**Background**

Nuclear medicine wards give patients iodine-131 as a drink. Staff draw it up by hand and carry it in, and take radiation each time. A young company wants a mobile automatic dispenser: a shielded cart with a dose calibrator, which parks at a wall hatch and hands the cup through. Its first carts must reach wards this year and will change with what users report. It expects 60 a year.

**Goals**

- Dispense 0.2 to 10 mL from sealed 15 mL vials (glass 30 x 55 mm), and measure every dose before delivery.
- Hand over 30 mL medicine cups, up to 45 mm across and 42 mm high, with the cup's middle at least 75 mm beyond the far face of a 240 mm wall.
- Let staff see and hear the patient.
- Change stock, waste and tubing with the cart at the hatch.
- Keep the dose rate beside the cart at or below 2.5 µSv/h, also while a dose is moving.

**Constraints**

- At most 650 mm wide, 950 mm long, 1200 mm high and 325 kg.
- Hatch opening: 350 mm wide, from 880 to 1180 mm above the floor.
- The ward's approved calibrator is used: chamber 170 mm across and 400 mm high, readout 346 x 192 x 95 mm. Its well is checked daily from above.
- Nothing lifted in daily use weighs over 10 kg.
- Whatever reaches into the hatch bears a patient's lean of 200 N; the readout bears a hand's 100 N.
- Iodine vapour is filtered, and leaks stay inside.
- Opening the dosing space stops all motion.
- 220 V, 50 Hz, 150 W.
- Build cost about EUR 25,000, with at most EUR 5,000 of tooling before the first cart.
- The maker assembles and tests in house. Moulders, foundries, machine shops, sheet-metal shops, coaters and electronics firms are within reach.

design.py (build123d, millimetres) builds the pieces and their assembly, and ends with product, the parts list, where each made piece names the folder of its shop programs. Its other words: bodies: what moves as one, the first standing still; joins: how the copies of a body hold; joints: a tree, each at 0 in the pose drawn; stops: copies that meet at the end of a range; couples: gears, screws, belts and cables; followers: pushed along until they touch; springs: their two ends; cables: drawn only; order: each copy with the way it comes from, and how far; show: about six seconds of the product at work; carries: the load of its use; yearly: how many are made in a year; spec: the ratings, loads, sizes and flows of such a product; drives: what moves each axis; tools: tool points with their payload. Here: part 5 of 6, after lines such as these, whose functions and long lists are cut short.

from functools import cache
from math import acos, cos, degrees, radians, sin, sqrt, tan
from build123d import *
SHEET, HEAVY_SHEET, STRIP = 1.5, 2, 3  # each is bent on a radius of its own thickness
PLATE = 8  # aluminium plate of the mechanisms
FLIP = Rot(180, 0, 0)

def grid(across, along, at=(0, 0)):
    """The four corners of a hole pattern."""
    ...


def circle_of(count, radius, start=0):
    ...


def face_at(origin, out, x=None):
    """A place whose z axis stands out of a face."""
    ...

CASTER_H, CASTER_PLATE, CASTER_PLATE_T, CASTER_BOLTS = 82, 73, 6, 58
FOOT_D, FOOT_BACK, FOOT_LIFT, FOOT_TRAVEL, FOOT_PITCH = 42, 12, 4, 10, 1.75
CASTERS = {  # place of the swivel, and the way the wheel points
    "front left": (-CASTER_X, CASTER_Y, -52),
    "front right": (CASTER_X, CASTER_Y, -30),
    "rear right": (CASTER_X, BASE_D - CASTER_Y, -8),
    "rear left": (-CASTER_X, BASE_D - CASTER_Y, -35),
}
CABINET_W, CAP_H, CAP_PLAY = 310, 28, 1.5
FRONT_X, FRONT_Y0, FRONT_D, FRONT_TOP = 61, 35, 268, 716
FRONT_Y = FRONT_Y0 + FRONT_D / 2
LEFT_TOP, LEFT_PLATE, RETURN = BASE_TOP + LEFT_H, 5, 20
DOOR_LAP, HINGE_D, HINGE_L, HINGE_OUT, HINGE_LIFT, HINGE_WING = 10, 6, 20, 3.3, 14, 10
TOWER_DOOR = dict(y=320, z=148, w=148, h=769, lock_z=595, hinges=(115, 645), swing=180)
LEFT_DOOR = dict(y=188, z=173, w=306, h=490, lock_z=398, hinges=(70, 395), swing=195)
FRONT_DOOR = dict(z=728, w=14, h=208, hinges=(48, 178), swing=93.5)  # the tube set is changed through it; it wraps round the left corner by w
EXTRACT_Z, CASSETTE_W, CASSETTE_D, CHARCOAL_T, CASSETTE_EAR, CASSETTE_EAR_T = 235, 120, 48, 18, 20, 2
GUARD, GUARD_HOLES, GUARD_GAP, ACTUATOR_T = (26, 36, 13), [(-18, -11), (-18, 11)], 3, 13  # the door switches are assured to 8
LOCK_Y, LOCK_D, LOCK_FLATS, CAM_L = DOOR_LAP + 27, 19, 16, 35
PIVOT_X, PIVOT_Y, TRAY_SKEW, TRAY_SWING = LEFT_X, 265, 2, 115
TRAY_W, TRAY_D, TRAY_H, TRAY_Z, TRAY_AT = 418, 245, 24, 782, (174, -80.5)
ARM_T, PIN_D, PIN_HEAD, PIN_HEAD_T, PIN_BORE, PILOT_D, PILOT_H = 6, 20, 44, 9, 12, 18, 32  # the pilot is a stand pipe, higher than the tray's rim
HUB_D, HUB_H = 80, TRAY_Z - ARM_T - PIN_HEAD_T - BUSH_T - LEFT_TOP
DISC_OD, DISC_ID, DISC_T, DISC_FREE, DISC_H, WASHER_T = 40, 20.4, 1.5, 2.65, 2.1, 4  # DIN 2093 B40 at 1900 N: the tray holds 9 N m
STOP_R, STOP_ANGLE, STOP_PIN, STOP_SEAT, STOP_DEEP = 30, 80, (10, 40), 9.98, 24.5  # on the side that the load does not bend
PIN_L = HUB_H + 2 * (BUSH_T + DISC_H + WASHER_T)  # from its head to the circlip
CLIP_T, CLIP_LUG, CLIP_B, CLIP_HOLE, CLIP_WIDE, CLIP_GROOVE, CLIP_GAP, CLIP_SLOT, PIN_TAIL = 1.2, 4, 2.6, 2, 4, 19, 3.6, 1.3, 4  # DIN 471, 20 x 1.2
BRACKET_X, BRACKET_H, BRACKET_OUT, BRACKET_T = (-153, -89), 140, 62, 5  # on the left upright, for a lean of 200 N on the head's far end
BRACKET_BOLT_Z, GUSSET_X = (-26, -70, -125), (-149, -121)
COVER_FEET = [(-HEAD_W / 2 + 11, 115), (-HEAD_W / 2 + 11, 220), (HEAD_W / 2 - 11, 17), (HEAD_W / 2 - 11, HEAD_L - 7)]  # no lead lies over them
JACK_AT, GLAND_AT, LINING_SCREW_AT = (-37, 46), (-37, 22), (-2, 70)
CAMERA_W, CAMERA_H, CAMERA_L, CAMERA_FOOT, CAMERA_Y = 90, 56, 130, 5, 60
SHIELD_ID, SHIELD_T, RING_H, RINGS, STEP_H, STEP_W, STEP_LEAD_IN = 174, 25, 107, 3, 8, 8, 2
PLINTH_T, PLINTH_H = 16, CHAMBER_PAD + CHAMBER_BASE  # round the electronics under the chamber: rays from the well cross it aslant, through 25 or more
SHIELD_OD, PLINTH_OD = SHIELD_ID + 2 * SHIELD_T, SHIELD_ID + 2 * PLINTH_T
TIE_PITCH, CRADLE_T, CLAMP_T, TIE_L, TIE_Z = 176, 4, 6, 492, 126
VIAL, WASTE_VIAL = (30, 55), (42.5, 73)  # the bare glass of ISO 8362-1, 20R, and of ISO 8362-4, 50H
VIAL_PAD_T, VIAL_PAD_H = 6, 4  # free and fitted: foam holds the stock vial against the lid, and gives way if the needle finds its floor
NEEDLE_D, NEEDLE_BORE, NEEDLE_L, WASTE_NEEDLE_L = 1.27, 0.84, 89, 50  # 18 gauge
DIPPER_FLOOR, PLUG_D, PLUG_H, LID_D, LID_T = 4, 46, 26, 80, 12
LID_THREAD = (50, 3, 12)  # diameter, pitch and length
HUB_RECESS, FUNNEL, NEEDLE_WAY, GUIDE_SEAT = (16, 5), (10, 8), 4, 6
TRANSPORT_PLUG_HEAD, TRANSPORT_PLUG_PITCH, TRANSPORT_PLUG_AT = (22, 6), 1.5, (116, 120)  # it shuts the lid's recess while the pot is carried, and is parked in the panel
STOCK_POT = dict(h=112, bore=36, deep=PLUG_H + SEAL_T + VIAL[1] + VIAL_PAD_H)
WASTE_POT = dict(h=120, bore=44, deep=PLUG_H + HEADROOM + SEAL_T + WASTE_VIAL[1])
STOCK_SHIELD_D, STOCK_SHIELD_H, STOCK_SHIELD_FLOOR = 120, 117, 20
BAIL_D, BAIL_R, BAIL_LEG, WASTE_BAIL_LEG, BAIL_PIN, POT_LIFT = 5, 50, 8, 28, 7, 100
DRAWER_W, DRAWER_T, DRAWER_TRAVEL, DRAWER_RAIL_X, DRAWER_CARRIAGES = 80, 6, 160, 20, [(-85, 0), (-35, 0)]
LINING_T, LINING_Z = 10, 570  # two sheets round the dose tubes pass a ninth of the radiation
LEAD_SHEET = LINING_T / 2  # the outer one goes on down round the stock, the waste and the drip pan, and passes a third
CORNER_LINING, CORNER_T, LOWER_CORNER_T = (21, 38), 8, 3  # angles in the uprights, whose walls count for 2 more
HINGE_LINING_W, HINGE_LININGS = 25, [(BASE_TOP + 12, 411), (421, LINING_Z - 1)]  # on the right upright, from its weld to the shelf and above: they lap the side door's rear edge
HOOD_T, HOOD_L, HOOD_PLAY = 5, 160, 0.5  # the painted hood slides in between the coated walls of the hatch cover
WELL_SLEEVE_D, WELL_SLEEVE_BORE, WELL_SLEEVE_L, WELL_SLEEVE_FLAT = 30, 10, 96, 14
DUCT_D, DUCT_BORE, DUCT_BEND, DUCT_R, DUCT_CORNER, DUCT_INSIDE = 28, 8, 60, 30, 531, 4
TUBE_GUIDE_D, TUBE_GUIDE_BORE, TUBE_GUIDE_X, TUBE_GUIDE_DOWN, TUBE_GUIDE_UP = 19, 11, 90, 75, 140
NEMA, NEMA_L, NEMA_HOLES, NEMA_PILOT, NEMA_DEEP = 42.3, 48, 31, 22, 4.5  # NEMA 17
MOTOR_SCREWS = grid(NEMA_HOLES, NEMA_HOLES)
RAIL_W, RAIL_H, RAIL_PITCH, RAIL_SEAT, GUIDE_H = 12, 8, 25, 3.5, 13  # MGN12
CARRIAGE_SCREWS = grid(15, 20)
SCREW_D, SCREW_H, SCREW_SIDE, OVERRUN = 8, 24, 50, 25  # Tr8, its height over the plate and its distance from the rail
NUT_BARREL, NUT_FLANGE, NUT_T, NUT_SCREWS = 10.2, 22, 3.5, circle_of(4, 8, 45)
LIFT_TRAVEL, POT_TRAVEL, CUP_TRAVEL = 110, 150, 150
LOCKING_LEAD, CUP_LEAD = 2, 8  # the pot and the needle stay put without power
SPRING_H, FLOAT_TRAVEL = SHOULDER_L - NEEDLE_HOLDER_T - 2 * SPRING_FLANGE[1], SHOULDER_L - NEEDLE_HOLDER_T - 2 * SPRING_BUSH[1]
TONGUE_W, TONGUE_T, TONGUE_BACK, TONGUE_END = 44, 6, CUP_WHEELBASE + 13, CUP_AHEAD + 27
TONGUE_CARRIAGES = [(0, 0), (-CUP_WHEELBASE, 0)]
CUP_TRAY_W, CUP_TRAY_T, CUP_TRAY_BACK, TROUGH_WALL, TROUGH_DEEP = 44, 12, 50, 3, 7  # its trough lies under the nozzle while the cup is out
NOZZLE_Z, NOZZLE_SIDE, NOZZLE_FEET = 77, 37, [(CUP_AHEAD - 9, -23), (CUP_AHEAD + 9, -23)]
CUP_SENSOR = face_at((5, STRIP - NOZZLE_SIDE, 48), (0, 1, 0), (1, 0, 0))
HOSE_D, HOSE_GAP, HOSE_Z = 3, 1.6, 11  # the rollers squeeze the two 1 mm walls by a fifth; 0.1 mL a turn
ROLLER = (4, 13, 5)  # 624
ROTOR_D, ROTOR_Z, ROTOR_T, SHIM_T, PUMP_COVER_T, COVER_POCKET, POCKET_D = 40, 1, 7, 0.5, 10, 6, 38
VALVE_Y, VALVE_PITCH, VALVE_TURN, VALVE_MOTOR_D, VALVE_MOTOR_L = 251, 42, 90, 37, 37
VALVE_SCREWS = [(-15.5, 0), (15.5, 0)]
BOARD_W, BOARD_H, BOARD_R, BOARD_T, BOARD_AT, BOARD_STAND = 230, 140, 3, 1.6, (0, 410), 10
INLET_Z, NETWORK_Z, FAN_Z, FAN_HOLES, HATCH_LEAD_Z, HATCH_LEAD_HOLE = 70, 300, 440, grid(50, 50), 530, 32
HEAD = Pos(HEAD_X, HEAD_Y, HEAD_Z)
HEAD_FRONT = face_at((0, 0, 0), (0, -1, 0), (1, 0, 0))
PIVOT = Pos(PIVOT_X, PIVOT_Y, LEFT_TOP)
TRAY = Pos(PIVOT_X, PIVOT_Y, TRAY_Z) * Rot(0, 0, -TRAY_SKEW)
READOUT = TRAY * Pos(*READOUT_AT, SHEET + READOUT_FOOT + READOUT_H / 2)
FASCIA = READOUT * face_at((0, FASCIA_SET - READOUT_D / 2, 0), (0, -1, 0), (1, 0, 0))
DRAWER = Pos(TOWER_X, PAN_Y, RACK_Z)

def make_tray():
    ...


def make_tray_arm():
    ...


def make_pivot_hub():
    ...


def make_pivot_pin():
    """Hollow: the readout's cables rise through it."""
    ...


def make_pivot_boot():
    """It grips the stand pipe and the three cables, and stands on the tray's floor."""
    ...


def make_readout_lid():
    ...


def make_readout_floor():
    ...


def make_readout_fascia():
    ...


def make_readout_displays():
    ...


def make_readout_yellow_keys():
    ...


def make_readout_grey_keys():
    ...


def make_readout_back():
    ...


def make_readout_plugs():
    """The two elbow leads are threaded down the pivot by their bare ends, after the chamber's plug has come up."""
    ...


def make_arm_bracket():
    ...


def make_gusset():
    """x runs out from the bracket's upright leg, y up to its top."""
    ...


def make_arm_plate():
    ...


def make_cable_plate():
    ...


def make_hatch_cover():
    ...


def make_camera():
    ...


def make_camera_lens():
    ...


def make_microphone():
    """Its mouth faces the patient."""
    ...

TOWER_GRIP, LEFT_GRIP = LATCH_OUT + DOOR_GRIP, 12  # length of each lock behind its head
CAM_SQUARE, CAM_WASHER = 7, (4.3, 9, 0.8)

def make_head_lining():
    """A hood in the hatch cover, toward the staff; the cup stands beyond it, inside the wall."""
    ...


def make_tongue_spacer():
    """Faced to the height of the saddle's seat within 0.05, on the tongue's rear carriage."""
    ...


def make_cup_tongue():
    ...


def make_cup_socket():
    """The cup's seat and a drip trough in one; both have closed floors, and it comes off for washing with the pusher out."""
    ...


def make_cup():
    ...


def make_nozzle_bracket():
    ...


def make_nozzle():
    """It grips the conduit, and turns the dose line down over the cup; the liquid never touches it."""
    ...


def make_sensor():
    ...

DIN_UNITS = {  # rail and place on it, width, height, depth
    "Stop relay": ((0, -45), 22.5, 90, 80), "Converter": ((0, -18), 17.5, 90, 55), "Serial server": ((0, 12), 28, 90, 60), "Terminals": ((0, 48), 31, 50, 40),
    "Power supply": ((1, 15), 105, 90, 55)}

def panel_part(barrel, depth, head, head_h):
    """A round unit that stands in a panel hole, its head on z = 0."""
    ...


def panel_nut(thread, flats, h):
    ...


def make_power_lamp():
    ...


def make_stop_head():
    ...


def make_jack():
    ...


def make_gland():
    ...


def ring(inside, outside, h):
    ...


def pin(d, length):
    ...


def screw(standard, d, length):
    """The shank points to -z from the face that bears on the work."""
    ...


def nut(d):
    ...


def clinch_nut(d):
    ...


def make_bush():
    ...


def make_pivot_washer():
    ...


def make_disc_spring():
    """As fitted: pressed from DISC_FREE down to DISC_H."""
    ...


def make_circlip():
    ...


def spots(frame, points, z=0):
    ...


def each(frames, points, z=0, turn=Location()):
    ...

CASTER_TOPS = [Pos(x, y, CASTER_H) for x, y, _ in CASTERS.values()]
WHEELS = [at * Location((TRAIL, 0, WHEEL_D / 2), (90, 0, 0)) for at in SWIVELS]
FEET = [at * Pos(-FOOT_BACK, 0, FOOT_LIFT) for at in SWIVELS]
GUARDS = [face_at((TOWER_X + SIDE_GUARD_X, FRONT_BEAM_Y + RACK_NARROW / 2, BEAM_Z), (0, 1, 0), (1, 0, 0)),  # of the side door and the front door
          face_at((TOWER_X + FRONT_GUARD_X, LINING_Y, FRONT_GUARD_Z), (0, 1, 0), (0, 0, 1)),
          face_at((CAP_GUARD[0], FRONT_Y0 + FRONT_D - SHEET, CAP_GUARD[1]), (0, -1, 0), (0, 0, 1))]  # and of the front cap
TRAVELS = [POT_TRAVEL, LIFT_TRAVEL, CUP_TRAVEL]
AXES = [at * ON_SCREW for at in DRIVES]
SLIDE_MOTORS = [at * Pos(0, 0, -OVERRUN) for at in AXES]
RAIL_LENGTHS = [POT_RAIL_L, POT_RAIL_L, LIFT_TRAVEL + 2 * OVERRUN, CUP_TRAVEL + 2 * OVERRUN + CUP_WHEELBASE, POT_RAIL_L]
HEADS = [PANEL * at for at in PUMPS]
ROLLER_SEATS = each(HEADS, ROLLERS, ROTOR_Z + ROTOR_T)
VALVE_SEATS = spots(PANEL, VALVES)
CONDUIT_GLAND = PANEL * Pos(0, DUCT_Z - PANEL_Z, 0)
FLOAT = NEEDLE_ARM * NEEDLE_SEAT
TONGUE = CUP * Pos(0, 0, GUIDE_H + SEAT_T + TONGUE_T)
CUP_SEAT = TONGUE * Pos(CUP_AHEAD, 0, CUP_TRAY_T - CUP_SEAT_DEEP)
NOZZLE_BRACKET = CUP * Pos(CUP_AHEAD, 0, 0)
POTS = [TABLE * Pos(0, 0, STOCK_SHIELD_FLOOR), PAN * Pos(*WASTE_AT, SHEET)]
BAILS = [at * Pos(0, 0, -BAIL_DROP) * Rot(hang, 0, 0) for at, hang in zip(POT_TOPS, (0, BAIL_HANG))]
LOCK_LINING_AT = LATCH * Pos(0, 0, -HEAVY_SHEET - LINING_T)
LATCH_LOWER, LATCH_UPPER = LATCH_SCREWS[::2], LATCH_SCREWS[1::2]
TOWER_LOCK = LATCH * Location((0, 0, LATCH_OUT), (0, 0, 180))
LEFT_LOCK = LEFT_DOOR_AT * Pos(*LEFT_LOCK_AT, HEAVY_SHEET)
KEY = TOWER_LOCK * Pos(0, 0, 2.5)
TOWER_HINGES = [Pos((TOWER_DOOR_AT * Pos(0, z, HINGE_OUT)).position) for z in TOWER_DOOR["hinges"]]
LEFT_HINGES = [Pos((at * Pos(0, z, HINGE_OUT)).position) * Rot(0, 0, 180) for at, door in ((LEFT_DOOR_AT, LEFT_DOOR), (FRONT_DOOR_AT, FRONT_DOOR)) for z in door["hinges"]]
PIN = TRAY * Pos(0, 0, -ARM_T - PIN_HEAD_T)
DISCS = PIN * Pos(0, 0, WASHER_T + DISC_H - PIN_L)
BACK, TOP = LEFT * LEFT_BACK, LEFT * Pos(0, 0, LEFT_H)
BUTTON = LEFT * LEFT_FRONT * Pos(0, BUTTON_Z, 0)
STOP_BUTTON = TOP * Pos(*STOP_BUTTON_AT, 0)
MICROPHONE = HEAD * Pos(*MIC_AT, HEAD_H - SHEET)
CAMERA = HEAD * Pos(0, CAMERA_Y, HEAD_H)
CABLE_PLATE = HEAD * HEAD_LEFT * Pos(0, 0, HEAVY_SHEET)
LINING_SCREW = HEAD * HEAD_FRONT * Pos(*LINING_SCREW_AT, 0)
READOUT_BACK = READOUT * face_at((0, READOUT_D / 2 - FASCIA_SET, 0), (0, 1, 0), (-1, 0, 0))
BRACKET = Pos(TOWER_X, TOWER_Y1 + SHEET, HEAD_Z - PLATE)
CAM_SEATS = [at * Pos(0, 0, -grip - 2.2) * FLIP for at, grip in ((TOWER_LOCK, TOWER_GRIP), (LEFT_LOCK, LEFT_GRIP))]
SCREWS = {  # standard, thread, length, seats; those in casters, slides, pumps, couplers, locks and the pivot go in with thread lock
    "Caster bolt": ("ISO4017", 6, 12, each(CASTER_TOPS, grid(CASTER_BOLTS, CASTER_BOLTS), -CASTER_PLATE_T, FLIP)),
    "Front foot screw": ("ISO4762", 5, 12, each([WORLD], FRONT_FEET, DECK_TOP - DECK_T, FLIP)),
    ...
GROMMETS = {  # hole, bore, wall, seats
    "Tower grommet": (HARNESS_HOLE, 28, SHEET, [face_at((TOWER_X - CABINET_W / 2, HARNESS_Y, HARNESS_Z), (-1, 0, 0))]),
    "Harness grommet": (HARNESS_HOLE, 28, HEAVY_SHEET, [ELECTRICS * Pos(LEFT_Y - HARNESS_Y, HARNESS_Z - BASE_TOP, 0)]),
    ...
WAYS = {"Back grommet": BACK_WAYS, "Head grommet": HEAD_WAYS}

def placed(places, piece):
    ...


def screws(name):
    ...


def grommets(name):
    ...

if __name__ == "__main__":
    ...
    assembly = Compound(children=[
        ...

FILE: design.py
        BUTTON * Pos(0, 0, 1) * make_power_lamp(),  # Power lamp-1
        STOP_BUTTON * panel_part(22, 47, 29.5, 11),  # Stop button-1
        STOP_BUTTON * Pos(0, 0, 11) * make_stop_head(),  # Stop head-1
        *placed([BACK * Pos(0, NETWORK_Z, -SHEET), STOP_BUTTON * Pos(0, 0, -LEFT_PLATE)], panel_nut(22, 27, 5)),  # Ring nut
        PIVOT * make_pivot_hub(),  # Pivot hub-1
        *placed([PIVOT * Pos(0, 0, HUB_H), PIVOT * FLIP], make_bush()),  # Pivot bush
        PIVOT * Pos(*circle_of(1, STOP_R, STOP_ANGLE)[0], HUB_H - STOP_DEEP) * pin(*STOP_PIN),  # Stop pin-1
        PIN * make_pivot_pin(),  # Pivot pin-1
        TRAY * Pos(0, 0, SHEET) * make_pivot_boot(),  # Pivot boot-1
        *placed([DISCS * Pos(0, 0, DISC_H), PIN * Pos(0, 0, -PIN_L)], make_pivot_washer()),  # Pivot washer
        *placed([DISCS, DISCS * FLIP], make_disc_spring()),  # Disc spring
        PIN * Pos(0, 0, -PIN_L - CLIP_T) * make_circlip(),  # Circlip-1
        TRAY * make_tray_arm(),  # Tray arm-1
        TRAY * Pos(*TRAY_AT, 0) * make_tray(),  # Tray-1
        READOUT * make_readout_lid(),  # Readout lid-1
        READOUT * FLIP * make_readout_floor(),  # Readout floor-1
        FASCIA * make_readout_fascia(),  # Readout fascia-1
        FASCIA * make_readout_displays(),  # Readout displays-1
        FASCIA * make_readout_yellow_keys(),  # Readout yellow keys-1
        FASCIA * make_readout_grey_keys(),  # Readout grey keys-1
        READOUT_BACK * make_readout_back(),  # Readout back-1
        READOUT_BACK * make_readout_plugs(),  # Readout plugs-1
        BRACKET * make_arm_bracket(),  # Arm bracket-1
        *placed([BRACKET * face_at((x, BRACKET_T, -BRACKET_T), (1, 0, 0), (0, 1, 0)) for x in GUSSET_X], make_gusset()),  # Gusset
        HEAD * make_arm_plate(),  # Arm plate-1
        CABLE_PLATE * make_cable_plate(),  # Cable plate-1
        TONGUE * make_cup_tongue(),  # Cup tongue-1
        TONGUE * Pos(*TONGUE_CARRIAGES[1], -TONGUE_T) * make_tongue_spacer(),  # Tongue spacer-1
        TONGUE * Pos(0, 0, CUP_TRAY_T) * make_cup_socket(),  # Cup socket-1
        CUP_SEAT * make_cup(),  # Cup-1
        NOZZLE_BRACKET * make_nozzle_bracket(),  # Nozzle bracket-1
        NOZZLE_BRACKET * Pos(0, 0, NOZZLE_Z) * make_nozzle(),  # Nozzle-1
        NOZZLE_BRACKET * CUP_SENSOR * make_sensor(),  # Cup sensor-1
        HEAD * make_hatch_cover(),  # Hatch cover-1
        HEAD * make_head_lining(),  # Head lining-1
        *placed([LINING_SCREW * Pos(0, 0, -SHEET - HOOD_T) * FLIP] + each([LOCK_LINING_AT], LATCH_UPPER, -LINING_T, FLIP) + each(GUARDS[1:], GUARD_HOLES, GUARD[2]), nut(4)),  # Lining nut
        *placed(spots(HEAD, COVER_FEET, SHEET), clinch_nut(3)),  # Cover nut
        HEAD * HEAD_FRONT * Pos(*JACK_AT, 0) * make_jack(),  # Camera jack-1
        HEAD * HEAD_FRONT * Pos(*JACK_AT, -SHEET) * panel_nut(8, 10, 2),  # Jack nut-1
        *placed([HEAD * HEAD_FRONT * Pos(*GLAND_AT, 0), CONDUIT_GLAND], make_gland()),  # Gland
        HEAD * HEAD_FRONT * Pos(*GLAND_AT, -SHEET) * panel_nut(12, 15, 4),  # Gland nut-1
        CAMERA * make_camera(),  # Camera-1
        CAMERA * face_at((0, CAMERA_L / 2 - 3, CAMERA_FOOT + CAMERA_H / 2), (0, 1, 0)) * make_camera_lens(),  # Camera lens-1
        CAMERA * Pos(0, 0, -SHEET) * FLIP * screw("ISO7380", 6.35, 8),  # Camera screw-1
        MICROPHONE * make_microphone(),  # Microphone-1
        *grommets("Tower grommet"),  # Tower grommet
        *grommets("Harness grommet"),  # Harness grommet
        *grommets("Chamber grommet"),  # Chamber grommet
        *grommets("Back grommet"),  # Back grommet
        *grommets("Head grommet"),  # Head grommet
        *screws("Caster bolt"),  # Caster bolt
        *screws("Front foot screw"),  # Front foot screw
        *screws("Left foot screw"),  # Left foot screw
        *screws("Rack bolt"),  # Rack bolt
        *screws("Shelf screw"),  # Shelf screw
        *screws("Panel screw"),  # Panel screw
        *screws("Rail screw"),  # Rail screw
        *screws("Table screw"),  # Table screw
        *screws("Drawer screw"),  # Drawer screw
        *screws("Nut block screw"),  # Nut block screw
        *screws("Peg screw"),  # Peg screw
        *screws("End screw"),  # End screw
        *screws("Slide motor screw"),  # Slide motor screw
        *screws("Nut screw"),  # Nut screw
        *screws("Needle arm screw"),  # Needle arm screw
        *screws("Needle screw"),  # Needle screw
        *screws("Tongue screw"),  # Tongue screw
        *screws("Socket screw"),  # Socket screw
        *screws("Sensor screw"),  # Sensor screw
        *screws("Cup sensor screw"),  # Cup sensor screw
        *screws("Nozzle bracket screw"),  # Nozzle bracket screw
        *screws("Side switch screw"),  # Side switch screw
        *screws("Front switch screw"),  # Front switch screw
        *screws("Cap switch screw"),  # Cap switch screw
        *screws("Pump motor screw"),  # Pump motor screw
        *screws("Rotor set screw"),  # Rotor set screw
        *screws("Roller screw"),  # Roller screw
        *screws("Pump screw"),  # Pump screw
        *screws("Valve motor screw"),  # Valve motor screw
        *screws("Coupler set screw"),  # Coupler set screw
        *screws("Post screw"),  # Post screw
        *screws("Liquid sensor screw"),  # Liquid sensor screw
        *screws("Thumb screw"),  # Thumb screw
        *screws("Side screw"),  # Side screw
        *screws("Back screw"),  # Back screw
        *screws("Service screw"),  # Service screw
        *screws("Extract screw"),  # Extract screw
        *screws("Cap screw"),  # Cap screw
        *screws("Bracket screw"),  # Bracket screw
        *screws("Arm screw"),  # Arm screw
        *screws("Cover screw"),  # Cover screw
        *screws("Cable plate screw"),  # Cable plate screw
        *screws("Lining screw"),  # Lining screw
        *screws("Earth stud"),  # Earth stud
        *screws("Latch screw"),  # Latch screw
        *screws("Lock lining screw"),  # Lock lining screw
        *placed(CAM_SEATS, ring(*CAM_WASHER)),  # Cam washer
        *screws("Cam screw"),  # Cam screw
        *screws("Electrics screw"),  # Electrics screw
        *screws("DIN rail screw"),  # DIN rail screw
        *screws("Earth screw"),  # Earth screw
        *screws("Board screw"),  # Board screw
        *screws("Inlet screw"),  # Inlet screw
        *screws("Fan screw"),  # Fan screw
        *screws("Hub screw"),  # Hub screw
        *screws("Tray screw"),  # Tray screw
    ])


# ================================================================ the product
def xyz(at, x=0, y=0, z=0):
    return [round(v, 3) for v in (at * Pos(x, y, z)).position]


def way(at, x=0, y=0, z=1):
    return [round(v, 5) for v in (at * Pos(x, y, z)).position - at.position]


def some(name, first, last=None):
    return [f"{name}-{k}" for k in range(first, (last or first) + 1)]


def every(name):
    return some(name, 1, len(SCREWS[name][3]))


def one(*names):
    return [f"{name}-1" for name in names]


def made(name, material, finish):
    return {name: {"folder": name.lower().replace(" ", "_"), "material": material, "finish": finish}}


def bought(name, sold_as, material, finish, grams, **more):
    return {name: {"bought": sold_as, "material": material, "finish": finish, "grams": grams, **more}}


def thread(d, pitch, z0, z1, at=(0, 0), male=False):
    return {"male": male, "d": d, "pitch": pitch, "from": [*at, z0], "to": [*at, z1]}


def stepper(name, sold_as):
    return {**bought(f"{name} motor", sold_as, "die-cast aluminium", "aluminium", 54, threads=[thread(3, 0.5, 0, -NEMA_DEEP, at) for at in MOTOR_SCREWS]),
            **bought(f"{name} stator", sold_as, "laminated steel", "black paint", 310)}


def screw_stepper(name, lead, travel):
    length = travel + 2 * OVERRUN
    sold_as = f"lead screw stepper motor 17 x 48, Tr8 x {lead}, {length} long, 1.7 A"
    return {**stepper(name, sold_as),
            **bought(f"{name} screw", sold_as, "stainless steel 304", "rolled steel", length // 3, threads=[thread(SCREW_D, 2, 3, length - PLATE, male=True)]),
            **bought(f"{name} nut", sold_as, "brass", "brass", 14, threads=[thread(SCREW_D, 2, -NUT_T, 11.5), *(thread(3, 0.5, 0, -NUT_T, at) for at in NUT_SCREWS)])}


BLUE, WHITE, GREY, LEAD = "#3f8fdc paint", "#e4e8ee paint", "dark grey paint", "#7d8288 paint"
S235, DC01, STAINLESS, ALUMINIUM, ACETAL = "mild steel S235", "steel DC01", "stainless steel 304", "aluminium 6061-T6", "acetal (POM)"
CASTER = "levelling caster 60F, wheel 50, plate 73, 250 kg"
READOUT_UNIT = "dose calibrator readout 12 V 10 W, RS-232"
CAMERA_UNIT = "network camera 12 V 4 W, with speaker and microphone input"
CHAMBER_UNIT = "argon well chamber 170 x 400 with electrometer"
VIAL_UNIT, WASTE_VIAL_UNIT = "V-bottom vial 15 mL, glass 30 x 55, sealed", "injection vial 50 mL, glass 42.5 x 73, sealed"
STOCK_POT_UNIT, WASTE_POT_UNIT = "steel-clad lead carrying pot 90 x 112, wall 27, M50 x 3 mouth, with bail", "steel-clad lead carrying pot 90 x 120, wall 23, M50 x 3 mouth, with long bail"
GUARD_UNIT = "coded magnetic safety switch 26 x 36 x 13, 24 V, two channels, assured on to 8 and off from 18"

PUMP_UNIT = "NEMA stepper motor 17, 42 x 48, D shaft 5, 0.55 N m, 1.7 A"
VALVE_UNIT = "geared stepper motor 37, gearbox 30:1, 0.6 N m, 24 V 0.4 A"
LOCK_UNIT, LATCH_UNIT = "cam lock 19 x 37, with stops at 90 degrees", "key-locking quarter-turn knob 19 x 12, with stops"  # keyed alike: mains lies behind the left door
BUTTON_UNIT, STOP_UNIT = "panel push button 19 mm, latching, flush, 5 A, with LED ring 24 V 0.4 W", "mushroom stop switch for a 22 mm hole, 47 deep, twist release, 2 NC"
MADE = {
    (S235, GREY): ["Side rail", "Cross rail", "Deck", "Caster pad", "Shield cradle", "Shield clamp", "Rack foot", "Upright", "Panel batten", "Post", "Front beam", "Rear beam", "Drawer"],
    (S235, WHITE): ["Left top", "Left floor", "Arm bracket", "Gusset", "Lift stop", "Door keeper", "Door bolt"],
    (DC01, BLUE): ["Base cover", "Front cap", "Tower cap"],
    (DC01, WHITE): ["Front shell", "Front back", "Tower shell", "Tower back", "Service cover", "Tower door", "Front door", "Left shell", "Left door", "Hatch cover", "Cable plate"],
    ("galvanised steel DX51D", "zinc steel"): ["Electrics plate"],
    (STAINLESS, "stainless steel"): ["Tray", "Tray arm", "Pivot pin", "Pivot washer", "Drip pan", "Pan end", "Drain pipe", "Nut shim", "Needle spring", "Cup tongue", "Tongue spacer", "Nozzle bracket",
                                     "Latch bracket", "Name plate"],
    (ALUMINIUM, "aluminium"): ["Shelf", "Table", "Panel", "Motor bracket", "Steady", "Saddle", "Nut block", "Needle arm", "Needle holder", "Pump rotor", "Coupler", "Valve post", "Pivot hub"],
    (ALUMINIUM, BLUE): ["Arm plate"],
    (ACETAL, "white plastic"): ["Pump housing", "Vial sleeve", "Needle guide", "Peg", "Cup socket", "Pot nest", "Drip dish"],
    ("acrylic", "clear"): ["Pump cover"],
    ("rubber EPDM", "black rubber"): ["Chamber pad", "Kerb"],
    ("FR4", "green plastic"): ["Controller board"],
}
SPLASHED = ("Peg screw", "Needle arm screw", "Drawer screw", "Rotor set screw", "Roller screw", "Valve motor screw", "Coupler set screw", "Post screw", "Shelf screw", "Rail screw",
            "Liquid sensor screw", "Tongue screw", "Socket screw", "Cup sensor screw", "Nozzle bracket screw", "Tray screw")  # stainless: spills and cleaning reach them
PIECES = {}
for entry in [
    *(made(name, *look) for look, names in MADE.items() for name in names),
    bought("Caster plate", CASTER, "steel", "zinc steel", 260),
    bought("Caster body", CASTER, "die-cast aluminium", "#d9d5c5 paint", 250, threads=[thread(12, FOOT_PITCH, 55, 71, (-FOOT_BACK, 0))]),
    bought("Caster pawl", CASTER, "PA6", "#b3161c plastic", 6),
    bought("Caster wheel", CASTER, "PA6", "black plastic", 50),
    bought("Caster foot", CASTER, "rubber NBR", "black rubber", 40),
    bought("Caster thumbwheel", CASTER, "steel", "#c0281e plastic", 55, threads=[thread(12, FOOT_PITCH, 49, 67, male=True)]),
    bought("Lead floor", f"interlocking lead disc {PLINTH_OD} x {SHIELD_T}, with two M6 lifting inserts", "lead", LEAD, 9830),
    bought("Lead plinth", f"interlocking lead ring {PLINTH_OD} x {SHIELD_ID} x {PLINTH_H}", "lead", LEAD, 8920),
    bought("Lead ring", f"interlocking lead ring {SHIELD_OD} x {SHIELD_ID} x {RING_H}, with two M6 lifting inserts", "lead", LEAD, 18900),
    bought("Lead roof", "interlocking lead disc 224 x 25, bore 60", "lead", LEAD, 11200),
    bought("Well cap", "lead well cap 124 x 25", "lead", LEAD, 5750),
    bought("Stock shield", f"steel-clad lead shield {STOCK_SHIELD_D} x {STOCK_SHIELD_H}, bore 90.6", "lead", LEAD, 7870),
    *(bought(name, sold_as, "lead", LEAD, grams, threads=[thread(*LID_THREAD[:2], pot["h"], pot["h"] - LID_THREAD[2] - 0.5)]) for name, sold_as, pot, grams in (
        ("Stock pot", STOCK_POT_UNIT, STOCK_POT, 6790), ("Waste pot", WASTE_POT_UNIT, WASTE_POT, 6750))),
    bought("Stock bail", STOCK_POT_UNIT, STAINLESS, "stainless steel", 30),
    bought("Waste bail", WASTE_POT_UNIT, STAINLESS, "stainless steel", 36),
    bought("Pot lid", "steel-clad lead screw lid 80 x 38, M50 x 3, with needle funnel", "lead", LEAD, 1160,
           threads=[thread(*LID_THREAD[:2], 0, -LID_THREAD[2], male=True), thread(HUB_RECESS[0], TRANSPORT_PLUG_PITCH, LID_T, LID_T - HUB_RECESS[1])]),
    bought("Transport plug", "knurled tungsten plug M16 x 1.5 for the lid's funnel", "tungsten alloy", "ground steel", 60,
           threads=[thread(HUB_RECESS[0], TRANSPORT_PLUG_PITCH, 0, 0.5 - HUB_RECESS[1], male=True)]),
    bought("Vial pad", f"foam pad {VIAL[0] - 2} x {VIAL_PAD_T}, closed cell", "foam", "black rubber", 0.5),
    *(bought(f"{which} lining", f"lead sheet {LEAD_SHEET:g} thick, doubled from {LINING_Z} up, cut to shape and painted, for the {place}", "lead", LEAD, grams) for which, place, grams in (
        ("Front", "front wall", 14160), ("Side", "left wall", 9580), ("Jamb", "right wall", 1650), ("Door", "side door", 7360), ("Back", "back wall", 9910))),
    *(bought(f"{which} lining", f"lead sheet {LINING_T} thick, cut to shape and painted, for the {place}", "lead", LEAD, grams) for which, place, grams in (
        ("Front door", "front door", 5550), ("Lock", "lock", 500), ("Service", "service cover", 6330), ("Cap", "cap", 6670))),
    *(bought(name, f"lead angle {CORNER_LINING[1]} x {CORNER_LINING[0]} x {t}, cut to length and painted", "lead", LEAD, grams) for name, t, grams in (
        ("Corner lining", CORNER_T, 1770), ("Lower corner lining", LOWER_CORNER_T, 800))),
    *(bought(name, f"lead strip {HINGE_LINING_W} x {LEAD_SHEET:g}, cut to length and painted", "lead", LEAD, grams) for name, grams in (("Lower hinge lining", 365), ("Hinge lining", 210))),
    bought("Head lining", f"lead sheet {HOOD_T} thick, folded to a hood and painted", "lead", LEAD, 2200),
    bought("Well sleeve", f"lead pipe {WELL_SLEEVE_D} x {WELL_SLEEVE_BORE}, {WELL_SLEEVE_L} long, with collar and flat", "lead", LEAD, 790),
    bought("Dose duct", f"lead pipe bend {DUCT_D} x {DUCT_BORE}, {DUCT_BEND} degrees", "lead", LEAD, 1700),
    bought("Tube guide", f"lead pipe {TUBE_GUIDE_D} x {TUBE_GUIDE_BORE} with collar", "lead", LEAD, 470),
    bought("Chamber", CHAMBER_UNIT, "aluminium", "aluminium", 4200),
    bought("Chamber base", CHAMBER_UNIT, "aluminium", "aluminium", 700),
    bought("Electrometer", CHAMBER_UNIT, "FR4", "green plastic", 250),
    bought("Well liner", "well liner 58 x 285", "acrylic", "clear", 135),
    bought("Dipper", "vial dipper for a 54 mm liner", "acrylic", "clear", 85),
    bought("Vial", VIAL_UNIT, "glass", "clear", 28),
    bought("Vial seal", VIAL_UNIT, "rubber", "grey rubber", 2),
    bought("Waste vial", WASTE_VIAL_UNIT, "glass", "clear", 32),
    bought("Waste seal", WASTE_VIAL_UNIT, "rubber", "grey rubber", 2),
    bought("Twin needle", f"coaxial needle 18G x {NEEDLE_L} in a 14G vent, Luer lock", "stainless steel 304", "stainless steel", 32),
    bought("Waste needle", f"coaxial needle 18G x {WASTE_NEEDLE_L} in a 14G vent, Luer lock", "stainless steel 304", "stainless steel", 32),
    bought("Vent filter", "charcoal vent filter, Luer", "PP", "white plastic", 4),
    bought("Check valve", "disposable check valve, Luer lock, opens at 0.02 bar", "PC", "clear", 1.5),
    bought("Relief valve", "disposable relief tee, Luer lock, opens at 0.5 bar", "PC", "clear", 3),
    bought("Charcoal cassette", f"iodine filter cassette {CASSETTE_W} x {CASSETTE_W} x {CASSETTE_D}, {CHARCOAL_T} of TEDA charcoal, with gasket", "ABS", "black plastic", 220),
    bought("Diluent bottle", "bottle 400 mL with dip tube, return port and vented cap", "HDPE", "white plastic", 45),
    bought("Pump hose", "two-stop silicone pump tube 1 x 3", "silicone", "clear", 2, tube=HOSE_D, flexible=True),
    bought("Manifold", "disposable manifold of four three-way stopcocks", "PC", "clear", 22),
    bought("Stopcock", "disposable manifold of four three-way stopcocks", "HDPE", "blue plastic", 2),
    bought("Cup", "medicine cup 30 mL", "PP", "white plastic", 2, prop=True),
    bought("Nozzle", "tube guide elbow M6, push-in for 4 mm tube", "PVDF", "white plastic", 2, threads=[thread(6, 1, 0, -STRIP - 0.5, male=True)]),
    *(bought(f"{name} rail", f"profile rail miniature 12, stainless, {length} long", "stainless steel 420", "ground steel", round(0.65 * length)) for name, length in zip(("Pot", "Lift", "Cup", "Drawer"), RAIL_LENGTHS[1:])),
    bought("Carriage", "profile rail carriage miniature 12, stainless, 2.84 kN", "stainless steel 420", "ground steel", 34,
           threads=[thread(3, 0.5, GUIDE_H, GUIDE_H - 3.5, at) for at in CARRIAGE_SCREWS]),
    screw_stepper("Pot", LOCKING_LEAD, POT_TRAVEL),
    screw_stepper("Slide", CUP_LEAD, CUP_TRAVEL),
    screw_stepper("Lift", LOCKING_LEAD, LIFT_TRAVEL),
    stepper("Pump", PUMP_UNIT),
    bought("Pump shaft", PUMP_UNIT, "stainless steel 303", "ground steel", 5),
    bought("Valve motor", VALVE_UNIT, "steel", "zinc steel", 150, threads=[thread(3, 0.5, 0, -5, at) for at in VALVE_SCREWS]),
    bought("Valve shaft", VALVE_UNIT, "stainless steel 303", "ground steel", 6),
    bought("Buffer", "rubber buffer 8 x 6 with stud M3 x 6", "rubber NR", "black rubber", 1, threads=[thread(3, 0.5, 0, -6, male=True)]),
    bought("Shoulder screw", "shoulder screw 6 x 30, M5, ISO 7379", "stainless steel 303", "ground steel", 10.4, threads=[thread(5, 0.8, -2.4, -9.5, male=True)]),
    bought("Spring bush", "flanged plain bush 6 x 8 x 8, flange 12, plastic", "filled pa6 with solid lubricant", "dark grey plastic", 0.35),
    bought("Roller shim", "shim ring 4 x 6.8 x 0.5", "stainless steel", "stainless steel", 0.1),
    bought("Proximity switch", "inductive proximity switch 12 x 27, top sensing, 24 V PNP, range 4 on steel", "PBT", "yellow plastic", 8),
    bought("Needle switch", "inductive proximity switch 12 x 27, front sensing, 24 V PNP, range 4 on all metals", "PBT", "yellow plastic", 8),
    bought("Door switch", GUARD_UNIT, "PBT", "yellow plastic", 25),
    bought("Door actuator", "coded magnet 13 x 36 x 13 for a safety switch", "PBT", "yellow plastic", 14),
    bought("Index switch", "Hall switch 12 x 27, side sensing, 24 V PNP", "PBT", "black plastic", 8),
    bought("Cup sensor", "reflective optical sensor 12 x 27, 24 V PNP", "PBT", "black plastic", 8),
    bought("Liquid sensor", "optical liquid sensor for 2 mm tube, 24 V PNP", "PBT", "black plastic", 12),
    *(bought(f"{hand} hinge {half}", f"weld-on lift-off wing hinge 6 x 40, {hand.lower()}", "steel", WHITE, 5) for hand in ("Right", "Left") for half in ("pin", "knuckle")),
    bought("Lock barrel", LOCK_UNIT, "zinc", "chrome", 38, threads=[thread(LOCK_D, 1, 0, -TOWER_GRIP, male=True)]),
    bought("Lock plug", LOCK_UNIT, "zinc", "chrome", 32, threads=[thread(4, 0.7, -TOWER_GRIP - 2, 7 - TOWER_GRIP)]),
    bought("Lock cam", "straight lock cam 35", "steel", "zinc steel", 9),
    bought("Latch barrel", LATCH_UNIT, "zinc", "black paint", 15, threads=[thread(LOCK_D, 1, 0, -LEFT_GRIP, male=True)]),
    bought("Latch knob", LATCH_UNIT, "PA6", "black plastic", 12, threads=[thread(4, 0.7, -LEFT_GRIP - 2, 7 - LEFT_GRIP)]),
    bought("Latch cam", "cranked lock cam 35", "steel", "zinc steel", 11),
    bought("Barrel nut", "panel nut M19 x 1", "steel", "zinc steel", 3, threads=[thread(LOCK_D, 1, 0, -3)]),
    bought("Key", "lock key with plastic bow", "brass", "nickel", 2.7),
    bought("Key bow", "lock key with plastic bow", "PA6", "black plastic", 2),
    bought("Key ring", "split ring 25", "spring steel", "nickel", 1.2),
    bought("Power supply", "power supply 24 V 150 W, 6.25 A, class II, overload protected, 105 x 90 x 55, with rail clip", "PC", "dark grey plastic", 310),
    bought("DIN rail", "top-hat rail 35 x 7.5, 170 long", "steel", "zinc steel", 55),
    bought("Stop relay", "safety relay 24 V, 6 A, for stop button and two guard switches, with rail clip", "PA6", "yellow plastic", 180),
    bought("Converter", "DC converter 24 V to 12 V, 30 W, with rail clip", "PA6", "grey plastic", 90),
    bought("Serial server", "Ethernet switch with two RS-232 server ports, 24 V 3 W, with rail clip", "PA6", "dark grey plastic", 160),
    bought("Terminals", "terminal blocks, five ways, 24 A, with rail clip", "PA6", "grey plastic", 50),
    bought("Earth tag", "serrated ring terminal M4", "copper", "tin", 0.35),  # on bare metal; its barrel is left off
    bought("Mains inlet", "IEC appliance inlet with two-pole switch, filter and fuse, C14, 10 A", "PA6", "black plastic", 45),
    bought("Fan", "axial fan 60 x 60 x 25, 24 V 2 W", "PBT", "black plastic", 64),
    bought("Extract fan", "axial fan 60 x 60 x 25, 24 V 4 W, 150 Pa", "PBT", "black plastic", 70),
    bought("Network socket", "RJ45 panel coupler M22", "PA6", "black plastic", 18, threads=[thread(22, 1.5, 0, -16, male=True)]),
    bought("Power button", BUTTON_UNIT, "stainless steel", "stainless steel", 22, threads=[thread(19, 1, 0, -16, male=True)]),
    bought("Power lamp", BUTTON_UNIT, "PC", "#6f7fe0 plastic", 0.2),
    bought("Stop button", STOP_UNIT, "PA6", "yellow plastic", 42, threads=[thread(22, 1.5, 0, -16, male=True)]),
    bought("Stop head", STOP_UNIT, "PA6", "red plastic", 14),
    bought("Ring nut", "panel nut M22 x 1.5", "PA6", "grey plastic", 4, threads=[thread(22, 1.5, 0, -5)]),
    bought("Pivot bush", "flanged plain bush 20 x 23 x 16.5, flange 30, plastic", "PA6", "dark grey plastic", 3),
    bought("Pivot boot", f"sealing cap for an {PILOT_D} mm pipe, with three cable holes, slit", "rubber", "black rubber", 5, flexible=True),
    bought("Disc spring", "disc spring DIN 2093 B, 40 x 20.4 x 1.5", "spring steel 51CrV4", "blackened steel", 11),
    bought("Stop pin", "hardened dowel pin 10 m6 x 40, steel, ISO 8734", "hardened steel, 60 HRC", "ground steel", 25),
    bought("Circlip", "shaft circlip DIN 471 20 x 1.2, groove 19 x 1.3", "spring steel", "blackened spring steel", 1.3, flexible=True),
    bought("Readout lid", READOUT_UNIT, "ABS", "#d3d8d4 plastic", 560),
    bought("Readout floor", READOUT_UNIT, "ABS", "#d3d8d4 plastic", 1700),
    bought("Readout fascia", READOUT_UNIT, "aluminium", "black paint", 380),
    bought("Readout displays", READOUT_UNIT, "acrylic", "#8c1020 plastic", 10),
    bought("Readout yellow keys", READOUT_UNIT, "PET", "#d9c22a plastic", 4),
    bought("Readout grey keys", READOUT_UNIT, "PET", "#8a8484 plastic", 2),
    bought("Readout back", READOUT_UNIT, "aluminium", "aluminium", 260),
    bought("Readout plugs", READOUT_UNIT, "PVC", "black plastic", 14),
    bought("Camera", CAMERA_UNIT, "ABS", "white plastic", 300, threads=[thread(6.35, 1.27, 0, 9)]),
    bought("Camera lens", CAMERA_UNIT, "glass", "black plastic", 5),
    bought("Camera screw", "camera screw 1/4-20 x 8", "stainless steel", "stainless steel", 4, threads=[thread(6.35, 1.27, 0, -8, male=True)]),
    bought("Microphone", "stick-on electret microphone 20 x 30 x 12, with screened lead", "ABS", "black plastic", 8),
    bought("Jack nut", "panel nut M8 x 1", "brass", "nickel", 0.6, threads=[thread(8, 1, 0, -2)]),
    bought("Gland nut", "panel nut M12 x 1.5", "PA6", "grey plastic", 1, threads=[thread(12, 1.5, 0, -4)]),
    bought("Thumb screw", "knurled thumb screw M4 x 10, low", "stainless steel 303", "stainless steel", 6, threads=[thread(4, 0.7, 0, -10, male=True)]),
    bought("Pump screw", "knurled thumb screw M4 x 30, low", "stainless steel 303", "stainless steel", 8, threads=[thread(4, 0.7, 0, -30, male=True)]),
    bought("Needle screw", "knurled thumb screw M4 x 25, low", "stainless steel 303", "stainless steel", 7.5, threads=[thread(4, 0.7, 0, -25, male=True)]),
    bought("Shelf washer", "heavy washer DIN7349 M4, 12 x 1.6", "stainless steel", "stainless steel", 1.2),
    *(bought(name, f"split strain relief grommet {hole}, {len(WAYS[name])} cables, {wall} mm panel" if name in WAYS else f"rubber grommet {hole} x {bore}, {wall} mm panel",
             "rubber", "black rubber", hole / 10, flexible=True) for name, (hole, bore, wall, _) in GROMMETS.items()),
    {name: {"bought": f"{standard} M{d}x{length}" + (" A2" if name in SPLASHED else "")} for name, (standard, d, length, _) in SCREWS.items() if standard != "thumb"},
    {name: {"bought": sold_as} for name, sold_as in {
        "Tie rod": f"ROD M6x{TIE_L}", "Tie nut": "ISO4032 M6", "Inlet nut": "ISO4032 M3", "Earth nut": "ISO4032 M4", "Fan nut": "ISO4032 M4", "Lining nut": "ISO4032 M4", "Cam washer": "ISO7089 M4",
        "Steady outer ring": "BEARING 688", "Steady inner ring": "BEARING 688", "Roller outer ring": "BEARING 624", "Roller inner ring": "BEARING 624",
        "Pump dowel": "ISO2338 5x16", "Drawer pin": "ISO2338 8x22", "Index magnet": "MAGNET 4x2", "Rivet": "RIVET 2x3", "Foot nut": "CLINCH M5", "Back nut": "CLINCH M4",
        "Clinch nut": "CLINCH M4", "Cover nut": "CLINCH M3", "Cap nut": "CLINCH M3", "Standoff": f"STANDOFF M3x{BOARD_STAND}", "Camera jack": "JACK 5.5x2.1", "Gland": "GLAND M12"}.items()},
]:
    PIECES.update(entry)

# ---------------------------------------------------------------- what moves
PUMP_NAMES, SLIDE_NAMES = ("dose pump", "diluent pump"), ("pot slide", "needle lift", "cup pusher")
SLIDE_UNITS = ["Pot", "Lift", "Slide"]
SLIDE_LEADS = [LOCKING_LEAD, LOCKING_LEAD, CUP_LEAD]
SLIDE_BLOCKS = ["Nut block-1", "Saddle-1", "Saddle-2"]
BODIES = {
    "frame": one("Deck"),
    "pot slide": one("Table", "Nut block", "Nut shim", "Pot nut", "Stock shield") + some("Carriage", 1, 4) + some("Peg", 1, 4)
    + every("Peg screw") + every("Table screw") + every("Nut block screw") + some("Nut screw", 1, 4),
    "stock pot": one("Stock pot", "Pot lid", "Vial sleeve", "Vial pad", "Vial", "Vial seal"),
    "stock bail": one("Stock bail"),
    "drawer": one("Drawer", "Drip pan", "Pot nest", "Diluent bottle", "Waste pot", "Waste vial", "Waste seal", "Waste needle") + ["Pot lid-2", "Vent filter-3"] + some("Pan end", 1, 2)
    + some("Carriage", 8, 9) + every("Drawer screw"),
    "waste bail": one("Waste bail"),
    "needle lift": one("Saddle", "Lift nut", "Needle arm", "Needle switch") + ["Carriage-5", "Sensor screw-7"] + every("Needle arm screw") + some("Nut screw", 5, 8)
    + some("Shoulder screw", 1, 2) + some("Spring bush", 3, 4) + some("Needle spring", 1, 2),
    "needle float": one("Needle holder", "Needle screw", "Twin needle", "Vent filter") + some("Spring bush", 1, 2),
    "cup pusher": one("Cup tongue", "Tongue spacer", "Cup socket", "Cup") + ["Saddle-2", "Slide nut-1"] + some("Carriage", 6, 7) + every("Tongue screw") + every("Socket screw") + some("Nut screw", 9, 12),
    "tray": [f"{name}-1" for name in PIECES if name.startswith("Readout")] + one("Tray", "Tray arm", "Pivot pin", "Pivot boot", "Circlip") + every("Tray screw")
    + some("Pivot washer", 1, 2) + some("Disc spring", 1, 2),
    "front cap": one("Front cap") + ["Door actuator-3"],
    "tower door": one("Tower door", "Door lining", "Lock lining", "Door bolt", "Door actuator", "Lift stop", "Latch bracket", "Lock barrel", "Barrel nut")
    + some("Right hinge knuckle", 1, 2) + some("Clinch nut", 1, 4) + some("Lining nut", 2, 3) + every("Latch screw") + every("Lock lining screw"),
    "front door": one("Front door", "Front door lining", "Door keeper", "Name plate") + ["Door actuator-2", "Lift stop-3"] + some("Left hinge knuckle", 3, 4) + some("Rivet", 1, 4),
    "tower lock": one("Lock plug", "Lock cam", "Cam washer", "Cam screw"),
    "keys": one("Key ring") + some("Key", 1, 2) + some("Key bow", 1, 2),
    "left door": one("Left door", "Latch barrel") + ["Lift stop-2", "Barrel nut-2", "Earth stud-1", "Earth tag-7", "Earth nut-1"] + some("Left hinge knuckle", 1, 2),
    "left latch": one("Latch knob", "Latch cam") + ["Cam washer-2", "Cam screw-2"],
}
UNLOCKED = {"tower lock": 90, "tower door": 100}
JOINTS, COUPLES, STOPS = [], [], []


def joint(name, kind, on, at, axis=None, **more):
    JOINTS.append({"name": name, "type": kind, "on": on, "moves": name, "at": xyz(at), "axis": axis or way(at), **more})


for k, corner in enumerate(CASTERS):
    swivel, wheel, pad = (f"{corner} {part}" for part in ("swivel", "wheel", "foot"))
    BODIES.update({swivel: some("Caster body", k + 1) + some("Caster pawl", k + 1), wheel: some("Caster wheel", k + 1), pad: some("Caster foot", k + 1) + some("Caster thumbwheel", k + 1)})
    joint(swivel, "hinge", "frame", CASTER_TOPS[k])
    joint(wheel, "hinge", swivel, WHEELS[k])
    joint(pad, "screw", swivel, FEET[k], pitch=FOOT_PITCH, range=[-360 * FOOT_TRAVEL / FOOT_PITCH, 0])
for k, (name, unit) in enumerate(zip(SLIDE_NAMES, SLIDE_UNITS)):
    spindle = f"{name} screw"
    BODIES[spindle] = [f"{unit} screw-1", f"Steady inner ring-{k + 1}"]
    joint(name, "slide", "frame", AXES[k], range=[0, TRAVELS[k]])
    joint(spindle, "hinge", "frame", SLIDE_MOTORS[k])
    COUPLES.append({"follows": spindle, "drive": name, "ratio": -360 / SLIDE_LEADS[k], "between": one(f"{unit} screw", f"{unit} nut"), "unit": True})
    STOPS += [{"joint": name, "at": end, "between": [SLIDE_BLOCKS[k], f"Buffer-{k + first}"]} for end, first in ((0, 1), (TRAVELS[k], 4))]
for k, name in enumerate(PUMP_NAMES):
    BODIES[name] = [f"{part}-{k + 1}" for part in ("Pump shaft", "Pump rotor", "Rotor set screw")]
    joint(name, "hinge", "frame", HEADS[k])
    for n in range(3 * k + 1, 3 * k + 4):
        BODIES[name] += [f"{part}-{n}" for part in ("Roller shim", "Roller inner ring", "Roller screw")]
        BODIES[f"roller {n}"] = some("Roller outer ring", n)
        joint(f"roller {n}", "hinge", name, ROLLER_SEATS[n - 1] * Pos(0, 0, SHIM_T + ROLLER[2] / 2))
for n, seat in enumerate(VALVE_SEATS, 1):
    BODIES[f"valve {n}"] = [f"{part}-{n}" for part in ("Valve shaft", "Coupler", "Coupler set screw", "Index magnet", "Stopcock")]
    joint(f"valve {n}", "hinge", "frame", seat, range=[-VALVE_TURN, VALVE_TURN])
joint("stock pot", "slide", "pot slide", POTS[0], range=[0, POT_LIFT], after={"pot slide": POT_TRAVEL}, comes_out=True, holds_by="hand")  # lifted clear of its shield, it leaves by the door
joint("stock bail", "hinge", "stock pot", BAILS[0], [-1, 0, 0], range=[0, 180], after={"pot slide": POT_TRAVEL}, holds_by="hand")
joint("needle float", "slide", "needle lift", FLOAT, range=[0, FLOAT_TRAVEL])
joint("drawer", "slide", "frame", DRAWER, [1, 0, 0], range=[0, DRAWER_TRAVEL], after=UNLOCKED, holds_by="hand")  # the shut door keeps it in
joint("waste bail", "hinge", "drawer", BAILS[1], [-1, 0, 0], slack=True)
joint("tray", "hinge", "frame", PIVOT, range=[TRAY_SKEW - TRAY_SWING, TRAY_SKEW], holds_by=["Pivot washer-1", "Pivot bush-2"])  # pressed together by the disc springs
joint("front cap", "slide", "frame", Pos(FRONT_X, FRONT_Y, FRONT_TOP), range=[0, CAP_H + 5], after={"tray": TRAY_SKEW - TRAY_SWING}, comes_out=True, holds_by="hand")
joint("tower door", "hinge", "frame", TOWER_HINGES[0], range=[0, TOWER_DOOR["swing"]], after={"tower lock": 90}, holds_by="hand")
joint("tower lock", "hinge", "tower door", TOWER_LOCK, [-1, 0, 0], range=[0, 90], holds_by=["Lock plug-1", "Lock barrel-1"])
joint("front door", "hinge", "frame", LEFT_HINGES[2], [0, 0, -1], range=[0, FRONT_DOOR["swing"]], after={**UNLOCKED, "tray": TRAY_SKEW - TRAY_SWING}, holds_by="hand")
joint("keys", "slide", "tower lock", KEY, range=[0, 20], loose=True)
joint("left door", "hinge", "frame", LEFT_HINGES[0], [0, 0, -1], range=[0, LEFT_DOOR["swing"]], after={"left latch": 90}, holds_by="hand")  # its earth wire comes off first
joint("left latch", "hinge", "left door", LEFT_LOCK, range=[0, 90], holds_by=["Latch knob-1", "Latch barrel-1"])
STOPS += [{"joint": "stock pot", "at": 0, "between": one("Stock pot", "Stock shield")}, *({"joint": "stock bail", "at": end, "between": one("Stock bail", "Stock shield")} for end in (0, 180))]
STOPS += [{"joint": "front cap", "at": 0, "between": one("Front cap", "Front shell")}]
STOPS += [{"joint": "tray", "at": end, "between": ["Tray arm-1", "Stop pin-1"]} for end in (TRAY_SKEW - TRAY_SWING, TRAY_SKEW)]
STOPS += [{"joint": f"{door} door", "at": 0, "between": one(f"{door.title()} door", f"{door.title()} shell")} for door in ("tower", "left")]  # open, they fold right back
STOPS += [{"joint": "front door", "at": 0, "between": one("Front door", "Tower shell")}, {"joint": "front door", "at": FRONT_DOOR["swing"], "between": one("Front door", "Tray")}]
STOPS += [{"joint": "drawer", "at": end, "between": one("Drawer", "Drawer pin")} for end in (0, DRAWER_TRAVEL)]
STOPS += [{"joint": "needle float", "at": 0, "between": one("Needle holder", "Needle arm")}, {"joint": "needle float", "at": FLOAT_TRAVEL, "between": ["Spring bush-1", "Spring bush-3"]}]


def joins(kind, *pairs):
    """Each pair: a copy or a list of copies, and the copy or copies that they are joined to."""
    listed = [[[p] if isinstance(p, str) else p for p in pair] for pair in pairs]
    return [[a, b, kind] for first, second in listed for a, b in zip(first, second * len(first) if len(second) == 1 else second)]


JOINS = [
    *joins("weld",  # MIG on the frames, TIG on sheet
           (some("Cross rail", 1, 4), "Side rail-1"), (some("Cross rail", 1, 4), "Side rail-2"), (some("Side rail", 1, 2) + some("Cross rail", 1, 4), "Deck-1"),
           (some("Caster pad", 1, 4), ["Side rail-1", "Side rail-2", "Side rail-2", "Side rail-1"]), ("Front back-1", "Front shell-1"),
           (some("Upright", 1, 2) + some("Post", 1, 2), "Rack foot-1"), (some("Post", 1, 2), "Front beam-1"), (some("Upright", 1, 2), "Rear beam-1"),
           (one("Left top", "Left floor") + some("Left hinge pin", 1, 2), "Left shell-1"), (some("Left hinge knuckle", 1, 2), "Left door-1"),
           (some("Right hinge pin", 1, 2) + some("Left hinge pin", 3, 4), "Tower shell-1"), (some("Right hinge knuckle", 1, 2) + one("Door bolt"), "Tower door-1"),
           (some("Left hinge knuckle", 3, 4) + one("Door keeper"), "Front door-1"), ("Tray arm-1", "Tray-1"),
           (some("Lift stop", 1, 3), one("Tower door", "Left door", "Front door")), (some("Panel batten", 1, 2), some("Upright", 1, 2)), (some("Gusset", 1, 2), "Arm bracket-1"), (some("Pan end", 1, 2), "Drip pan-1")),
    *joins("press", (some("Steady outer ring", 1, 3), some("Steady", 1, 3)), (some("Pump dowel", 1, 4), "Panel-1"), (some("Pivot bush", 1, 2) + one("Stop pin"), "Pivot hub-1"),
           (some("Clinch nut", 1, 4), "Tower door-1"), (some("Clinch nut", 5, 10), "Left shell-1"), (some("Cover nut", 1, 4), "Hatch cover-1"),
           (some("Standoff", 1, 6) + some("Clinch nut", 11, 18), "Electrics plate-1"), (some("Cap nut", 1, 2) + some("Back nut", 1, 8), "Tower back-1"), ("Cap nut-3", "Tower shell-1"),
           (some("Foot nut", 1, 4), 2 * one("Front shell", "Front back")), ("Drawer pin-1", "Rack foot-1"), ("Pivot boot-1", "Pivot pin-1"),
           (some("Caster pawl", 1, 4), some("Caster body", 1, 4)), (some("Caster foot", 1, 4), some("Caster thumbwheel", 1, 4)),  # as sold
           ("Power lamp-1", "Power button-1"),  # sold as one
           (some("Vent filter", 1, 4), some("Twin needle", 1, 2) + one("Waste needle", "Check valve")), (one("Check valve", "Relief valve"), "Manifold-1"),  # Luer tapers, drawn straight
           ("Twin needle-2", "Vial seal-2"), ("Waste needle-1", "Waste seal-1")),  # pierced, and gripped by the rubber
    *joins("glue", (one("Front lining", "Side lining", "Jamb lining"), "Tower shell-1"), ("Back lining-1", "Tower back-1"), ("Cap lining-1", "Tower cap-1"), ("Door lining-1", "Tower door-1"),
           (one("Head lining", "Front door lining", "Service lining", "Microphone"), one("Hatch cover", "Front door", "Service cover", "Hatch cover")), ("Dose duct-1", "Back lining-1"), (one("Lower hinge lining", "Hinge lining"), "Upright-2"),
           (some("Door actuator", 1, 3), one("Door lining", "Front door lining", "Front cap")), (one("Kerb", "Drain pipe"), "Shelf-1"), (some("Index magnet", 1, 4), some("Coupler", 1, 4)),
           (some("Steady inner ring", 1, 3), [f"{unit} screw-1" for unit in SLIDE_UNITS])),  # retaining compound
    *joins("rests", ("Drip pan-1", "Drawer-1"), (one("Pot nest", "Waste pot", "Diluent bottle"), "Drip pan-1"), ("Stock shield-1", "Table-1"), (one("Tube guide", "Drip dish"), "Shelf-1"),
           (one("Well cap", "Well liner"), "Lead roof-1"), ("Well sleeve-1", "Shield clamp-1"), ("Dipper-1", "Well liner-1"),
           (some("Lower corner lining", 1, 2), "Rack foot-1"), (some("Corner lining", 1, 2), some("Lower corner lining", 1, 2)),
           (one("Vial sleeve", "Vial pad"), "Stock pot-1"), (["Vial-2", "Waste vial-1"], one("Dipper", "Waste pot")),
           ("Needle guide-1", "Vial seal-2"), ("Readout floor-1", "Tray-1"), ("Cup-1", "Cup socket-1")),
    *joins("clamp", *((f"{name}-1", f"DIN rail-{rail + 1}") for name, ((rail, _), *_) in DIN_UNITS.items())),  # their own clips
    *joins("linked", (some("Key bow", 1, 2), "Key ring-1")),
]

# ---------------------------------------------------------------- order of assembly
X, Y, Z, BACK_X, BACK_Y, BACK_Z = [1, 0, 0], [0, 1, 0], [0, 0, 1], [-1, 0, 0], [0, -1, 0], [0, 0, -1]


def put(copies, come=None, travel=60):
    return {"put": [copies] if isinstance(copies, str) else copies, **({"from": come, "travel": travel} if come else {})}


def stack(copies, come, travel):
    return [put(copy, come, travel) for copy in copies]


def built(name, steps, come=Z, travel=60):
    """A group that is built on the bench, and then fitted."""
    return [{"group": name, "steps": steps}, put(f"@{name}", come, travel)]


def drive_in(name, first=1, last=None):
    *_, length, seats = SCREWS[name]
    ways = {}
    for n in range(first, (last or len(seats)) + 1):
        ways.setdefault(tuple(way(seats[n - 1])), []).append(f"{name}-{n}")
    return [put(copies, list(come), length + 2) for come, copies in ways.items()]


def push_in(name, n=1):
    return put(f"{name}-{n}", way(GROMMETS[name][3][n - 1]), 12)


def drive_steps(k):
    """Motor, bracket, saddle and steady of a slide."""
    on, off, reach = way(AXES[k]), way(AXES[k], z=-1), TRAVELS[k] + 80
    return [put([f"{SLIDE_UNITS[k]} {part}-1" for part in ("motor", "stator", "screw", "nut")]), put(f"Motor bracket-{k + 1}", on, reach),
            *drive_in("Slide motor screw", 4 * k + 1, 4 * k + 4), put(f"Buffer-{k + 1}", on, 20),
            put(SLIDE_BLOCKS[k], on, reach), *drive_in("Nut screw", 4 * k + 1, 4 * k + 4),
            *built(f"steady {k + 1}", [put(f"Steady-{k + 1}"), put([f"Steady {side} ring-{k + 1}" for side in ("outer", "inner")], on, 10), put(f"Buffer-{k + 4}", off, 10)], on, 30)]


def caster_steps(k):
    x, y, _ = list(CASTERS.values())[k]
    bolts = [{"put": [f"Caster bolt-{4 * k + n}"], "path": [[0, 0, -12.5], [2 * dx, 2 * dy, 0]]} for n, (dx, dy) in enumerate(grid(CASTER_BOLTS, CASTER_BOLTS), 1)]
    return [put([f"Caster {part}-{k + 1}" for part in ("plate", "body", "pawl", "wheel", "foot", "thumbwheel")], BACK_Z, 30), *bolts]


def pump_steps(k):
    n, first = k + 1, 3 * k + 1
    rotor = [put(f"Pump rotor-{n}"), put(some("Roller shim", first, first + 2), BACK_Y, 10),
             *(put([f"Roller inner ring-{r}", f"Roller outer ring-{r}"], BACK_Y, 10) for r in range(first, first + 3)), *drive_in("Roller screw", first, first + 2)]
    return [put([f"Pump {part}-{n}" for part in ("motor", "stator", "shaft")], Y, 40), *drive_in("Pump motor screw", 4 * k + 1, 4 * n),
            *built(f"rotor {n}", rotor, BACK_Y, 30), *drive_in("Rotor set screw", n, n)]

def lift_on(name, hinge, side):
    """A door is hung while it stands open."""
    return {"put": [f"@{name}"], "turn": {"at": xyz(hinge), "axis": [0, 0, side], "angle": 90}, "path": [[0, 0, HINGE_LIFT + 1], [50 * side, 0, 0]]}


FRAME = [put("Deck-1"), *stack(some("Side rail", 1, 2) + some("Cross rail", 1, 4), BACK_Z, 60), put(some("Caster pad", 1, 4), BACK_Z, 30)]
